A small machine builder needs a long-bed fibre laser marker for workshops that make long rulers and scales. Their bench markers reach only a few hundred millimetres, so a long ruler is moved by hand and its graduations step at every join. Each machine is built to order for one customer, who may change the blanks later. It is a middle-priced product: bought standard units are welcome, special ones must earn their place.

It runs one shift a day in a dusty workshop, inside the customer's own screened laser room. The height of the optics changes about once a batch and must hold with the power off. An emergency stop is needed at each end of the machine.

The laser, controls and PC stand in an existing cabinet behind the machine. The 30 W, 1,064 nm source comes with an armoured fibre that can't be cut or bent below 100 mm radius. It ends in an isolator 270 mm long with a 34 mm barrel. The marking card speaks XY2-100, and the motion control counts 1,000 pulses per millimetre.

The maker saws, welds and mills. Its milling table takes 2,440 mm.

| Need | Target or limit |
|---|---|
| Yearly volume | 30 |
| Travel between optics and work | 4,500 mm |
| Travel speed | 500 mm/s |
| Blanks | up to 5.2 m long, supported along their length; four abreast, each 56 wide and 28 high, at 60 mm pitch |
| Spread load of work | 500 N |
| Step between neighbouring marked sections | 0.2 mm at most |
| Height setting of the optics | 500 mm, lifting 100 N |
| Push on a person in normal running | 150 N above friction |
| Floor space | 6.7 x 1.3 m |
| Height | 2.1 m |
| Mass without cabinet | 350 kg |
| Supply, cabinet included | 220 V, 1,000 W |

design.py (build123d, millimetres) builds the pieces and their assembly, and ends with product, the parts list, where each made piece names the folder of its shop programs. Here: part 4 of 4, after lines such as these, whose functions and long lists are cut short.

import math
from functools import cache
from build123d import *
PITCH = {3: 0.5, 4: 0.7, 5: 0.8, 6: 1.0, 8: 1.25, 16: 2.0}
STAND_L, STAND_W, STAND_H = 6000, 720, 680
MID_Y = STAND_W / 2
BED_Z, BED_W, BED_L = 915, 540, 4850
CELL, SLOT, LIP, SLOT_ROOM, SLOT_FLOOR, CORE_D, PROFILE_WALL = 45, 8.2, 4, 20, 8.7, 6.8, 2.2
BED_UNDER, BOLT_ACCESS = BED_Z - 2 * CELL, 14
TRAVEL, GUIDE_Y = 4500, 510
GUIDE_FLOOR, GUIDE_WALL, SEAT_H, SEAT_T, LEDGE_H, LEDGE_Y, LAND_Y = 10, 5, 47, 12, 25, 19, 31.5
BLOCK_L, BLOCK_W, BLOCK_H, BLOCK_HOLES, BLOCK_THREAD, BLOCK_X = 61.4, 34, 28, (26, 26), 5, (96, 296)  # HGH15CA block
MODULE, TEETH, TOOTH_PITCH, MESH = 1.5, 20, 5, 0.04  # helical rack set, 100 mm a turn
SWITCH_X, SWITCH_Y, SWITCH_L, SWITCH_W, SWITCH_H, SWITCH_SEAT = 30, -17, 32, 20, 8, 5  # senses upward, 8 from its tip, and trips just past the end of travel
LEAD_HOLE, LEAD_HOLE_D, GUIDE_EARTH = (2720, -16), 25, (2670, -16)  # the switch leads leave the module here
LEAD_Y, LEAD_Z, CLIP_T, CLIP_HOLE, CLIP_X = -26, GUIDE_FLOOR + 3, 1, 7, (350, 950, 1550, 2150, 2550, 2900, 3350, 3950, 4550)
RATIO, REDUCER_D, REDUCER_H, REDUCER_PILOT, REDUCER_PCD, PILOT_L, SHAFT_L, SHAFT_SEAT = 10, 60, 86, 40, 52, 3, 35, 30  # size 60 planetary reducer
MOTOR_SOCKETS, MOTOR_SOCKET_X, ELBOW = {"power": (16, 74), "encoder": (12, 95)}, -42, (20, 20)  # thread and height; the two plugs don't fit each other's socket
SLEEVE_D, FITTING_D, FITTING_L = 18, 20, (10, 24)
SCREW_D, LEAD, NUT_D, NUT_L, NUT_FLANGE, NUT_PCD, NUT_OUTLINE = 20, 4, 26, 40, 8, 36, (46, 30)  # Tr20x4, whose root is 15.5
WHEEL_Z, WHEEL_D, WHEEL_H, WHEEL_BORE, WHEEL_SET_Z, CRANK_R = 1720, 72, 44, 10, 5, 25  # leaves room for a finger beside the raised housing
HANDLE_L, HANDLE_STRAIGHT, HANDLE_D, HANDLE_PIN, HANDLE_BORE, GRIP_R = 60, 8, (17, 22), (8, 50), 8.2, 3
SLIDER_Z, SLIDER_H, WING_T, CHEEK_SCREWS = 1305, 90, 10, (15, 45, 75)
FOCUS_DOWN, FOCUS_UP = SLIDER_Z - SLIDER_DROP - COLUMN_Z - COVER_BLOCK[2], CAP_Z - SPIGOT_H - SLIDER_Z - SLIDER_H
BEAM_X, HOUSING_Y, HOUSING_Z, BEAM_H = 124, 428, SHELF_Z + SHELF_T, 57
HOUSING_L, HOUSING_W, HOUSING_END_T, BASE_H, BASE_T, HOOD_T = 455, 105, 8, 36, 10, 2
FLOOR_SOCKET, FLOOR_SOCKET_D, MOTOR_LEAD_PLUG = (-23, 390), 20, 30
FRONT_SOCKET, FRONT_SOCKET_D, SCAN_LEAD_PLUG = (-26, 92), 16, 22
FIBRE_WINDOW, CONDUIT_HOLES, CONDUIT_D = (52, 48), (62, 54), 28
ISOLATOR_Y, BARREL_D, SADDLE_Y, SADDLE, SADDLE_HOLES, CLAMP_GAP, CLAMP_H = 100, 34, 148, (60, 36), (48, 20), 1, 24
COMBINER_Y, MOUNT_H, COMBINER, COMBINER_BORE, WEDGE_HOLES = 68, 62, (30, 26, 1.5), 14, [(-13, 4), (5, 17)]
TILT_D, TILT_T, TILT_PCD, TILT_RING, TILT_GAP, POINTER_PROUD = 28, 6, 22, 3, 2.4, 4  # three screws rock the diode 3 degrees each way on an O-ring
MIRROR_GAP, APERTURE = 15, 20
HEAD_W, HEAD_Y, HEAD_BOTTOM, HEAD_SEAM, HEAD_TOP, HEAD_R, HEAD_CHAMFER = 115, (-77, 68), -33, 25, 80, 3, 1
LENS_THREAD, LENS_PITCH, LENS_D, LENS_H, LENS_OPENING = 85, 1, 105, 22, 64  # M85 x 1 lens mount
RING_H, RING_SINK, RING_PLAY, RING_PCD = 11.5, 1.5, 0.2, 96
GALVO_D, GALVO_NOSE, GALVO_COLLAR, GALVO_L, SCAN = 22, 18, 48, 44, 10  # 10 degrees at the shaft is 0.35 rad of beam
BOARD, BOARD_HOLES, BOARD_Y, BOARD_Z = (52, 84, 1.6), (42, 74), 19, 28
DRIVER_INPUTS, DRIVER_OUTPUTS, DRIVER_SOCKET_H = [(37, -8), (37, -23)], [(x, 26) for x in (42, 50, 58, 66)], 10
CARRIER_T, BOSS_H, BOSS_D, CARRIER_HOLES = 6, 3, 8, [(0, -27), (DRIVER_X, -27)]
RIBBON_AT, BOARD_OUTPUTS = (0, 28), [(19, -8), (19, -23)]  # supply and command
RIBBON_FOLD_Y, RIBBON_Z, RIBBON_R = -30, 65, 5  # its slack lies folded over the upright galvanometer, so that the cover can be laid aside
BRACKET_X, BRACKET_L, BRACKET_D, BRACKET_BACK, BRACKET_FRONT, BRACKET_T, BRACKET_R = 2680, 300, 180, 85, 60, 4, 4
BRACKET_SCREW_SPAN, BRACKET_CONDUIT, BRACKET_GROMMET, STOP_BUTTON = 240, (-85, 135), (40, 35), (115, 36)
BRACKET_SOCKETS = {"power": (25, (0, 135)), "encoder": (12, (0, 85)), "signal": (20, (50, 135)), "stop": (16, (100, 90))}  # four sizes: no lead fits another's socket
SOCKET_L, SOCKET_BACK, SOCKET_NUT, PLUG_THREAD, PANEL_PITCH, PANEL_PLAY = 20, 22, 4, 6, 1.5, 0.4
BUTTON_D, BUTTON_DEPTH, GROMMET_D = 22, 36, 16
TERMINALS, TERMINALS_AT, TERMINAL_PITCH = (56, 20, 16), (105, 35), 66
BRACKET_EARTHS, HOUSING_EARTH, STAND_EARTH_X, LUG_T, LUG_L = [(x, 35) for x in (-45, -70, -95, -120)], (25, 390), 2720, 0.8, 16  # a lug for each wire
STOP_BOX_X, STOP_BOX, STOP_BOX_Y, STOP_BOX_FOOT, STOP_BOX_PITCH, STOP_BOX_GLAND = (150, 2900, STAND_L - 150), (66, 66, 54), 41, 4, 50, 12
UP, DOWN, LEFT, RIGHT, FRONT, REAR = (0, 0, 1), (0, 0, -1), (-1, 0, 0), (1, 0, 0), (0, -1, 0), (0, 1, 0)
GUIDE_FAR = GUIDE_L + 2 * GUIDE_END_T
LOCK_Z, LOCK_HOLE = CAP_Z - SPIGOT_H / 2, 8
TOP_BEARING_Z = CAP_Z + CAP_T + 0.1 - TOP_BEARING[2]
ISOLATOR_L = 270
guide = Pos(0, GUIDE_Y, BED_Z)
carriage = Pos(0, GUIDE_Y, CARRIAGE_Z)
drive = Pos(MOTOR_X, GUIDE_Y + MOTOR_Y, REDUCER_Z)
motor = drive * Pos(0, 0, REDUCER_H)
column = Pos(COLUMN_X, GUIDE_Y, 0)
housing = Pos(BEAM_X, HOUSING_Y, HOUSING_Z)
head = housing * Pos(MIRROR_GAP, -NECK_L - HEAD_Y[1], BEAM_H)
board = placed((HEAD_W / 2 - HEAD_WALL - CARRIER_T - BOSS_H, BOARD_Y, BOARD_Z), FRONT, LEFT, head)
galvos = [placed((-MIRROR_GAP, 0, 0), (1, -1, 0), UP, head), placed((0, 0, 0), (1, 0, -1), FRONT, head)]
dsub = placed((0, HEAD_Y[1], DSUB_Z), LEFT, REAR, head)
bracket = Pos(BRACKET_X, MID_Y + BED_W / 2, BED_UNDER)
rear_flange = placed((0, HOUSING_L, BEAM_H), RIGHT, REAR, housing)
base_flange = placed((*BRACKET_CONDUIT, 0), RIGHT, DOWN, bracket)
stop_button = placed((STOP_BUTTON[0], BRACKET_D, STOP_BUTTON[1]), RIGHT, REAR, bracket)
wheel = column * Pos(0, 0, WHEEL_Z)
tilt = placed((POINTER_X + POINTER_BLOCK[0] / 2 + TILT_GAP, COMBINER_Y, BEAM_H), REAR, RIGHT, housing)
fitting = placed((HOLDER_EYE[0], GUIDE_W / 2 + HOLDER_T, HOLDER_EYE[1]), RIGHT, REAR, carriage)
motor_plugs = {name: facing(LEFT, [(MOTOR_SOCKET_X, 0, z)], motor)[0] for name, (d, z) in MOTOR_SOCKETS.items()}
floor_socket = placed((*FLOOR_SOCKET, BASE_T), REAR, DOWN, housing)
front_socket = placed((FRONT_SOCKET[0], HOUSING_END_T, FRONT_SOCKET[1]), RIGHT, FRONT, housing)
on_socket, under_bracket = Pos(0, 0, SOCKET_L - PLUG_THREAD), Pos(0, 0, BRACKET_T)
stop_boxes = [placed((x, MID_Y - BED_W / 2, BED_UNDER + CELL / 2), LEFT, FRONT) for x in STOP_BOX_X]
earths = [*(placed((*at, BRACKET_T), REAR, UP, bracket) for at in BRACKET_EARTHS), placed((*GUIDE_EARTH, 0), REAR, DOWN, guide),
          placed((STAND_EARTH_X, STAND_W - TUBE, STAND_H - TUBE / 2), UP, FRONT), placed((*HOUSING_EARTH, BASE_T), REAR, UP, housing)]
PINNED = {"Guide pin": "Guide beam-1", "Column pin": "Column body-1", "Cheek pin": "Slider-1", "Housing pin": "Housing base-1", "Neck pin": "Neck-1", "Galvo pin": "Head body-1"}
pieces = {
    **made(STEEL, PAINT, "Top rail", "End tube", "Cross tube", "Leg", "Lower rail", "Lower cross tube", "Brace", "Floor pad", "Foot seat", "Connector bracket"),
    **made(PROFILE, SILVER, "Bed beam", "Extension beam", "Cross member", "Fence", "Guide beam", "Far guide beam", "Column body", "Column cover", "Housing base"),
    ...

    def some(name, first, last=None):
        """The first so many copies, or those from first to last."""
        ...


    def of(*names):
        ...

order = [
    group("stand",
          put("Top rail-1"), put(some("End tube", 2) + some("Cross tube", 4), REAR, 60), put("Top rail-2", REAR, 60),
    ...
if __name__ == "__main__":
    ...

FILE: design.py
    bodies = {
        "frame": ["Top rail-1"],
        "carriage": [*some("Rail block", 4), "Socket nut M20-3",
                     *of("Carriage plate", "Block screw", "Stop flag", "Flag screw", "Guard plate", "Guard screw", "Lead holder", "Lead holder screw", "Sleeve fitting", "Motor plate",
                         "Motor plate screw", "Reducer housing", "Reducer screw", "Motor stator", "Motor screw", "Motor power plug", "Encoder plug", "Column foot", "Dowel",
                         "Column foot screw", "Column body", "Column pin", "Column cover", "Column screw", "Cover block", "Cover block screw", "Column cover screw", "Scale", "Column cap",
                         "Cap screw", "Focus rail", "Focus rail screw", "Foot bearing outer", "Top bearing outer", "Bearing retainer", "Retainer screw", "Lock collar")],
        "pinion": ["Shaft key-1", *of("Reducer output", "Pinion", "Pinion washer", "Pinion screw")],
        "rotor": ["Shaft key-2", *of("Motor rotor", "Reducer sun", "Sun set screw")],
        "crank": of("Lead screw", "Foot bearing inner", "Top bearing inner", "Bearing nut", "Handwheel", "Wheel set screw", "Handle screw"),
        "handle": ["Handle-1"],
        "lock": ["Lock lever-1"],
        "head": [*some("Rail block", 5, 8), "Conduit flange-2", "Earth lug-7", "Earth screw-7", "Socket nut M20-2", "Socket nut M16-2",
                 *of("Conduit flange screw", "Slider", "Slider screw", "Lead nut", "Lead nut screw", "Cheek", "Cheek pin", "Cheek screw", "Shelf", "Shelf screw", "Housing base", "Housing pin",
                     "Housing screw", "Housing cover", "Cover gasket", "Housing cover screw", "Front plate", "Rear plate", "End plate screw", "Motor lead socket", "Motor lead plug",
                     "Scan lead socket", "Scan lead plug", "Isolator saddle", "Isolator cap", "Isolator cap screw", "Isolator", "Combiner mount", "Beam combiner", "Pointer mount",
                     "Pointer holder", "Pointer O-ring", "Pointer tilt screw", "Red pointer", "Pointer set screw", "Optics screw", "Neck", "Neck pin", "Neck screw", "Head body", "Head cover",
                     "Head cover screw", "Galvo pin", "Galvo block", "Galvo block screw", "Upright clamp screw", "Level clamp screw", "Galvo stator", "Lens ring", "Lens ring screw",
                     "Lens barrel", "Lens glass", "Board carrier", "Carrier screw", "Servo driver", "Receiver board", "Board screw", "Scan socket", "Jack post", "Scan plug", "Scan plug screw")],
        "first mirror": ["Galvo rotor-1", "First mirror-1"],
        "second mirror": ["Galvo rotor-2", "Second mirror-1"],
    }

    # The stand is MAG welded; its tubes are numbered along the front first
    welds = [*((f"{tube}", f"Top rail-{k}") for tube in of("End tube", "Cross tube") for k in (1, 2)),
             *((f"Leg-{k + 1}", other) for k in range(10) for other in (f"Top rail-{k // 5 + 1}", f"Floor pad-{k + 1}")),
             *((f"Lower rail-{k + 1}", f"Leg-{leg + end}") for k, leg in enumerate((1, 3, 6, 8)) for end in (0, 1)),
             *((f"Lower cross tube-{k}", f"Leg-{k + side}") for k in range(1, 5) for side in (0, 5)),
             *((f"Brace-{k + 1}", other) for k, leg in enumerate((2, 3, 5, 7, 8, 10)) for other in (f"Leg-{leg}", f"Top rail-{k // 3 + 1}")),
             *((f"Foot seat-{k + 1}", other) for k in range(4) for other in (f"Top rail-{k % 2 + 1}", f"End tube-{k // 2 + 1}"))]
    under_feet = [*some("Foot seat", 2), *(tube for tube in some("Cross tube", 4) for _ in range(2)), *some("Foot seat", 3, 4)]
    joins = [
        *([a, b, "weld"] for a, b in welds),
        *([f"Foot rubber-{k + 1}", under, "rests"] for k, under in enumerate(under_feet)),
        *([blank, "Deck-1", "rests"] for blank in of("Short ruler", "Long ruler")),
        *([blank, deck, "rests"] for blank in of("Long ruler") for deck in of("Middle deck", "Far deck")),
        *([pin, "Carriage plate-1", "press"] for pin in of("Dowel")),
        *([copy, piece, "press"] for name, piece in PINNED.items() for copy in of(name)),
        *([stop, deck, "press"] for stop, deck in zip(of("Side stop"), ("Deck-1", "Middle deck-1", "Middle deck-1", "Far deck-1"))),
        ["Foot bearing outer-1", "Column foot-1", "press"],
        ["Cover gasket-1", "Front plate-1", "glue"], ["Cover gasket-2", "Rear plate-1", "glue"],  # self-adhesive
        *([cover, beam, "snap"] for cover, beam in zip(of("Slot cover"), (*["Bed beam-2"] * 4, "Extension beam-2"))),
        ["Slot cover-5", "Bed beam-2", "snap"],  # it bridges the beams' joint
        ["Scale-1", "Column body-1", "glue"],
        ["Beam combiner-1", "Combiner mount-1", "glue"],
        ["Isolator-1", "Isolator cap-1", "clamp"],
        *([stator, "Galvo block-1", "clamp"] for stator in of("Galvo stator")),
    ]

    def spot(frame, *point):
        return list((frame * Pos(*point)).position)

    def via(body, frame, *stations):
        """Points of a cable, each (x, y, z) and its heading, in a frame."""
        return [[body, spot(frame, *point), list((frame * Pos(*way)).position - frame.position)] for point, way in stations]

    def cable(d, *runs, finish="black rubber"):
        return {"d": d, "finish": finish, "through": [point for run in runs for point in run]}

    world = Location()
    hanging = via("frame", world, ((2380, 900, 560), (-1, 0.4, -0.2)), ((1600, 1010, 540), (-1, 0, 0.2))) + via("carriage", world, ((805, 1020, 859), (-1, 0, 0.6))) \
        + via("head", world, ((392, 1020, 1177), (-1, 0, 1)), ((190, 1020, 1395), (-0.7, -0.3, 0.8)))

    def in_conduit(u, v):
        """A lead's way from the top of the bracket to the inside of the housing."""
        return via("frame", base_flange, ((u, v, -5), UP), ((u, v, 30), UP)) + hanging + via("head", rear_flange, ((u, v, 30), DOWN), ((u, v, 0), DOWN))

    def socket_top(name, way):
        return via("frame", bracket, ((*BRACKET_SOCKETS[name][1], BRACKET_T + SOCKET_BACK), way))

    def from_socket(name, u, v, rise):
        (x, y), (cx, cy) = BRACKET_SOCKETS[name][1], BRACKET_CONDUIT
        return socket_top(name, UP) + via("frame", bracket, (((x + cx + u) / 2, (y + cy - v) / 2, rise), (cx + u - x, cy - v - y, 0))) + in_conduit(u, v)

    def into_floor_socket(dx, dz):
        return via("head", housing, ((FLOOR_SOCKET[0] + dx, FLOOR_SOCKET[1] + FLOOR_SOCKET_D / 2 + 4, BASE_T + SOCKET_BACK - 9 + dz), FRONT))

    def to_motor(name, v):
        return via("carriage", fitting, ((0, v, FITTING_L[1]), DOWN), ((0, v, -FITTING_L[0]), DOWN)) + via("carriage", motor_plugs[name], ((ELBOW[1], 0, ELBOW[0]), LEFT))

    def terminal(k, way=DOWN):
        return via("frame", bracket, ((TERMINALS_AT[0] + 9 * k, TERMINALS_AT[1], BRACKET_T + TERMINALS[2]), way))

    def switch_lead(x, s):
        (hx, hy), (gx, gy) = LEAD_HOLE, BRACKET_GROMMET
        along, bend_z, k = (s, 0, 0), GUIDE_FLOOR + 4.5, s / 2 - 2
        return via("frame", guide, ((x, SWITCH_Y, GUIDE_FLOOR + SWITCH_H / 2), along), ((x + s * 70, LEAD_Y, LEAD_Z), along), ((hx - s * 100, LEAD_Y, LEAD_Z), along),
                   ((hx - s * 14.2, hy, bend_z), along), ((hx - s * 2.2, hy, bend_z - 12), DOWN), ((hx - s * 2.2, hy, -70), DOWN)) \
            + via("frame", bracket, ((gx - s * 2.2, -40, -35), REAR), ((gx - s * 2.2, gy, -4), UP), ((gx - s * 2.2, gy, 20), UP), ((gx + 23 + s, gy, 43 + 3 * s), RIGHT)) + terminal(k)

    def from_stop_box(k):
        """Out of a stop box and under the bed to the rear beam."""
        return via("frame", stop_boxes[k], ((0, STOP_BOX_Y, STOP_BOX[2] - BUTTON_DEPTH), DOWN), ((0, STOP_BOX_Y, -STOP_BOX_GLAND), DOWN), ((0, STOP_BOX_Y, 20 - BED_W), DOWN))

    def stop_lead(k, s, *way_in):
        """From an outer stop box along the rear beam's lower slot, behind its covers, and in at the bracket's open end."""
        along, x, rear, z = (s, 0, 0), STOP_BOX_X[k], MID_Y + BED_W / 2, BED_UNDER + CELL / 2
        return from_stop_box(k) \
            + via("frame", world, ((x + s * 45, rear + 15, BED_UNDER - 13), (s, 0, 0.2)), ((x + s * 130, rear + 8, z), (s, -0.3, 0)), ((x + s * 190, rear - 2.5, z), along)) \
            + via("frame", bracket, ((-s * (BRACKET_L / 2 + 90), -2.5, CELL / 2), along), ((-s * (BRACKET_L / 2 + 30), 9, CELL / 2), (s, 0.3, 0)), *way_in)

    def into_lug(body, k):
        return via(body, earths[k], ((LUG_L, 0, 2.5), LEFT))

    def out_of_lug(k):
        return via("frame", earths[k], ((LUG_L, 0, 2.5), RIGHT))

    def through_grommet(k, dy, rise):
        (x, y), (gx, gy) = BRACKET_EARTHS[k], BRACKET_GROMMET
        return out_of_lug(k) + via("frame", bracket, ((x + 25, y + 40, rise), RIGHT), ((gx - 25, gy + 25, rise + 12), (1, -1, 0)), ((gx, gy + dy, 14), DOWN), ((gx, gy + dy, -6), DOWN))

    def ribbon(u, colour):
        """One band of the scan head's ribbon, u from its middle."""
        x, y = RIBBON_AT[0] + u, RIBBON_AT[1]
        r, low, high, turn = RIBBON_R, RIBBON_Z, RIBBON_Z + 2 * RIBBON_R, BOARD_Y - x
        fold = via("head", head, ((-u, 25, low), FRONT), ((-u, RIBBON_FOLD_Y, low), FRONT), ((-u, RIBBON_FOLD_Y - r, low + r), UP), ((-u, RIBBON_FOLD_Y, high), REAR),
                   ((-u, turn - 2 * r, high), REAR), ((22, turn, low + r), (1, 0, -0.6)))
        return cable(1.2, via("head", dsub, ((u, 0, -12), DOWN)), fold, via("head", board, ((x, y, 9), DOWN), ((x, y, BOARD[2]), DOWN)), finish=f"{colour} plastic")

    def into_driver(at):
        return via("head", board, ((*at, DRIVER_SOCKET_H - BOSS_H + 3), DOWN), ((*at, DRIVER_SOCKET_H - BOSS_H), DOWN))

    EARTH = "#7fae2e plastic"

    # Supply, all from the cabinet, which is left out; its leads plug into the four sockets of the connector bracket:
    #   motor power, servo amplifier 3 x 220 V, 2.6 A (7.8 A peak), 4 x 0.75 mm2 with earth: power socket, conduit, motor lead socket, sleeve, motor power plug
    #   encoder, 5 V 0.2 A from the amplifier: encoder socket, conduit, motor lead socket, sleeve, encoder plug
    #   scan head, 24 V 1 A (6 A for milliseconds) and XY2-100 from the marking card: signal socket, conduit, scan lead socket, D-sub 25, ribbon, receiver board
    #     the servo driver has its 24 V and two +/-5 V commands of 16 bits from that board
    #     each galvanometer has a coil lead (3.3 A peak) and a screened detector lead of its own to the servo driver
    #   red pointer, 5 V 40 mA switched by the marking card: signal socket, conduit
    #   home and limit switches, 24 V 15 mA each, both normally closed: terminal strip, stop socket, the amplifier's overtravel inputs
    #     these latch and brake at peak current, between the end of travel and the buffer; in normal running the amplifier limits the thrust to 150 N over friction
    #   four emergency stops in series, 24 V, two contacts each: terminal strip, stop socket; they drop the cabinet's safety relay, which cuts laser, motor and scan head
    #   protective earth, from the power socket: the motor by its own core; bracket, housing, module and stand by a wire and two lugs each, on bare metal
    #   fuses, mains switch and safety relay are in the cabinet, and the amplifier trips on overload; the receiver board has a 3 A fuse of its own
    #   the armoured fibre is never cut: it runs from the isolator through the conduit and on to the 30 W source
    cables = [
        cable(CONDUIT_D, via("frame", base_flange, ((0, 0, 31), UP)), hanging, via("head", rear_flange, ((0, 0, 31), DOWN))),
        cable(7, via("frame", base_flange, ((0, 0, -60), UP)), in_conduit(0, 0), via("head", housing, ((0, ISOLATOR_Y + ISOLATOR_L, BEAM_H), FRONT)), finish="stainless steel"),
        cable(6.5, from_socket("power", -7, 3, 62), into_floor_socket(0, 0)),
        cable(6, from_socket("encoder", -1, 7, 62), into_floor_socket(3, -3)),
        cable(6, from_socket("signal", 0, -7, 72), via("head", housing, ((-20, 330, 92), FRONT), ((FRONT_SOCKET[0], 190, FRONT_SOCKET[1] + 3), FRONT)), via("head", front_socket, ((0, 0, -SOCKET_BACK), UP))),
        cable(2.5, from_socket("signal", 7, -3, 64), via("head", housing, ((36, 330, 60), FRONT), ((45, COMBINER_Y + 50, BEAM_H), FRONT), ((47.5, COMBINER_Y + 10, BEAM_H), FRONT)),
              via("head", tilt, ((0, 0, TILT_T + POINTER_PROUD), DOWN))),
        # The motor's leads hang in a stiff sleeve, 580 long and gripped at both ends; at the lowest focus it stays above the bracket
        cable(SLEEVE_D, via("head", floor_socket * on_socket, ((0, 0, MOTOR_LEAD_PLUG), UP)), via("head", world, ((98, 920, 1210), (0.2, 0.1, -1))),
              via("carriage", world, ((108, 865, 1115), (0, -1, -0.5)), ((68, 725, 1118), (-0.5, -1, 0.3))), via("carriage", fitting, ((0, 0, FITTING_L[1]), DOWN))),
        cable(6.5, to_motor("power", 3.3)),
        cable(6, to_motor("encoder", -3.3)),
        cable(5, via("head", front_socket * on_socket, ((0, 0, SCAN_LEAD_PLUG), UP)), via("head", housing, ((-47, -52, 82), (-1, -0.4, -0.2)), ((-69, -58, 99), UP), ((-48, -59, 118), RIGHT)),
              via("head", dsub, ((35, 0, 26), LEFT))),
        *(ribbon(k * 5, colour) for k, colour in enumerate(("#b8322a", "#d9822b", "#d8c22e", "#3a8f48", "#2f62b0", "#6a4a9c", "#d8d8d4"), -3)),
        *(cable(2.5, via("head", board, ((x, y, BOARD[2]), UP), ((x, y, 10), UP), (((x + at[0]) / 2, y, 19), RIGHT)), into_driver(at)) for (x, y), at in zip(BOARD_OUTPUTS, DRIVER_INPUTS)),
        *(cable(2.5, via("head", head, ((-MIRROR_GAP + x, -12.7, 54), FRONT)), into_driver(at)) for x, at in zip((2.5, -2.5), DRIVER_OUTPUTS[:2])),
        *(cable(2.5, via("head", head, ((0, y, 13), UP), ((0, y, 40), UP)), into_driver(at)) for y, at in zip((-52, -58), DRIVER_OUTPUTS[2:])),
        cable(3, socket_top("power", UP), via("frame", bracket, ((-22, 112, 46), (-1, -1, 0))), into_lug("frame", 0), finish=EARTH),
        cable(3, out_of_lug(1), via("frame", bracket, ((-74, 105, 28), (-0.1, 1, 0.3))), in_conduit(6.5, 4), into_lug("head", 6), finish=EARTH),
        cable(3, through_grommet(2, -3.5, 18), via("frame", bracket, ((25, -40, -45), FRONT)), via("frame", guide, ((GUIDE_EARTH[0] + 10, 30, -60), UP)), into_lug("frame", 4), finish=EARTH),
        cable(3, through_grommet(3, 3.5, 26), into_lug("frame", 5), finish=EARTH),
        cable(4, switch_lead(SWITCH_X + SWITCH_L, 1)),
        cable(4, switch_lead(GUIDE_FAR - SWITCH_X - SWITCH_L, -1)),
        cable(4, stop_lead(0, 1, ((-100, 16, 30), RIGHT), ((60, 20, 55), RIGHT)), terminal(-0.5)),
        cable(4, stop_lead(2, -1, ((148, 26, 42), (-1, 0.3, 0))), terminal(2.5)),
        cable(4, from_stop_box(1), via("frame", bracket, ((STOP_BOX_X[1] - BRACKET_X, 25, 25), UP), ((175, 22, 62), LEFT), ((TERMINALS_AT[0] + 18, TERMINALS_AT[1] - 6, BRACKET_T + TERMINALS[2]), DOWN))),
        cable(4, via("frame", stop_button, ((0, 0, -BUTTON_DEPTH), DOWN)), via("frame", bracket, ((118, 65, 48), FRONT)), terminal(1.5)),
        cable(5, socket_top("stop", UP), via("frame", bracket, ((105, 62, 52), (0.2, -1, 0))), terminal(0.5)),
    ]

    per_mm = 360 / (TEETH * TOOTH_PITCH)
    product = {
        "name": "Long linear axis fibre laser marker",
        "yearly": 30,
        "pieces": pieces,
        "bodies": bodies,
        "joins": joins,
        "joints": [
            {"name": "travel", "type": "slide", "on": "frame", "moves": "carriage", "at": spot(carriage, sum(BLOCK_X) / 2, 0, 0), "axis": RIGHT, "range": [0, TRAVEL]},
            {"name": "pinion", "type": "hinge", "on": "carriage", "moves": "pinion", "at": spot(drive, 0, 0, -30), "axis": UP},
            {"name": "rotor", "type": "hinge", "on": "carriage", "moves": "rotor", "at": spot(motor, 0, 0, 30), "axis": UP},
            {"name": "lock", "type": "screw", "on": "carriage", "moves": "lock", "at": spot(column, 20, 0, LOCK_Z), "axis": RIGHT, "pitch": PITCH[6], "range": [0, 10 * 360], "comes_out": True},  # a quarter turn frees the screw
            {"name": "crank", "type": "hinge", "on": "carriage", "moves": "crank", "at": spot(column, 0, 0, TOP_BEARING_Z), "axis": DOWN,
             "range": [-FOCUS_DOWN * 360 / LEAD, FOCUS_UP * 360 / LEAD], "after": {"lock": 90}, "holds_by": ["Lock lever-1", "Lead screw-1"]},
            {"name": "handle", "type": "hinge", "on": "crank", "moves": "handle", "at": spot(wheel, -CRANK_R, 0, WHEEL_H + HANDLE_L / 2), "axis": UP},
            {"name": "focus", "type": "slide", "on": "carriage", "moves": "head", "at": spot(column, 0, 0, SLIDER_Z + SLIDER_H / 2), "axis": UP, "range": [-FOCUS_DOWN, FOCUS_UP]},
            {"name": "first mirror", "type": "hinge", "on": "head", "moves": "first mirror", "at": spot(galvos[0], 0, 0, 30), "axis": UP, "range": [-SCAN, SCAN]},
            {"name": "second mirror", "type": "hinge", "on": "head", "moves": "second mirror", "at": spot(galvos[1], 0, 0, 30), "axis": FRONT, "range": [-SCAN, SCAN]},
        ],
        "stops": [{"joint": "focus", "at": -FOCUS_DOWN, "between": ["Slider-1", "Cover block-1"]}, {"joint": "focus", "at": FOCUS_UP, "between": ["Slider-1", "Column cap-1"]},
                  {"joint": "lock", "at": 0, "between": ["Lock lever-1", "Lead screw-1"]}],
        "couples": [
            {"follows": "pinion", "drive": "travel", "ratio": per_mm, "between": ["Pinion-1", "Rack-1"], "unit": True},
            {"follows": "rotor", "drive": "pinion", "ratio": RATIO, "between": ["Reducer sun-1", "Reducer output-1"], "unit": True},
            {"follows": "focus", "drive": "crank", "ratio": LEAD / 360, "between": ["Lead nut-1", "Lead screw-1"], "unit": True},
        ],
        "drives": [
            {"joint": "travel", "by": ["Motor stator-1", "Motor rotor-1"], "rated": 750, "peak": 2200, "speed": 500},
            *({"joint": name, "by": [f"Galvo stator-{k}", f"Galvo rotor-{k}"], "rated": 0.02, "peak": 0.06, "speed": 1000} for k, name in ((1, "first mirror"), (2, "second mirror"))),
        ],
        "tools": [{"on": "Lens glass-1", "at": spot(head, 0, 0, HEAD_BOTTOM + RING_SINK - RING_H - LENS_H + 1), "payload_kg": 0}],  # the beam is the tool
        "cables": cables,
        "order": order,
        "carries": [{"on": of("Deck", "Middle deck", "Far deck"), "newtons": 500}],
        "show": [
            {"move": {"lock": 90}, "seconds": 0.3}, {"move": {"crank": -40 * 360 / LEAD}, "seconds": 1}, {"move": {"crank": 0}, "seconds": 0.7}, {"move": {"lock": 0}, "seconds": 0.3},
            *(step for x in (300, 600) for step in (
                {"move": {"travel": x}, "seconds": 0.6}, {"move": {"first mirror": SCAN, "second mirror": -SCAN}, "seconds": 0.2}, {"move": {"first mirror": -SCAN, "second mirror": SCAN}, "seconds": 0.2})),
            {"move": {"travel": TRAVEL, "first mirror": 0, "second mirror": 0}, "seconds": 3, "steady": True},
        ],
        "spec": {"size": [STAND_L, None, 1825], "grams": 295000, "volts": 220, "watts": 1000,
                 "work": [{"drive": "crank", "by": "hand", "out": "focus", "travel": FOCUS_DOWN + FOCUS_UP, "newtons": 100}]},
    }
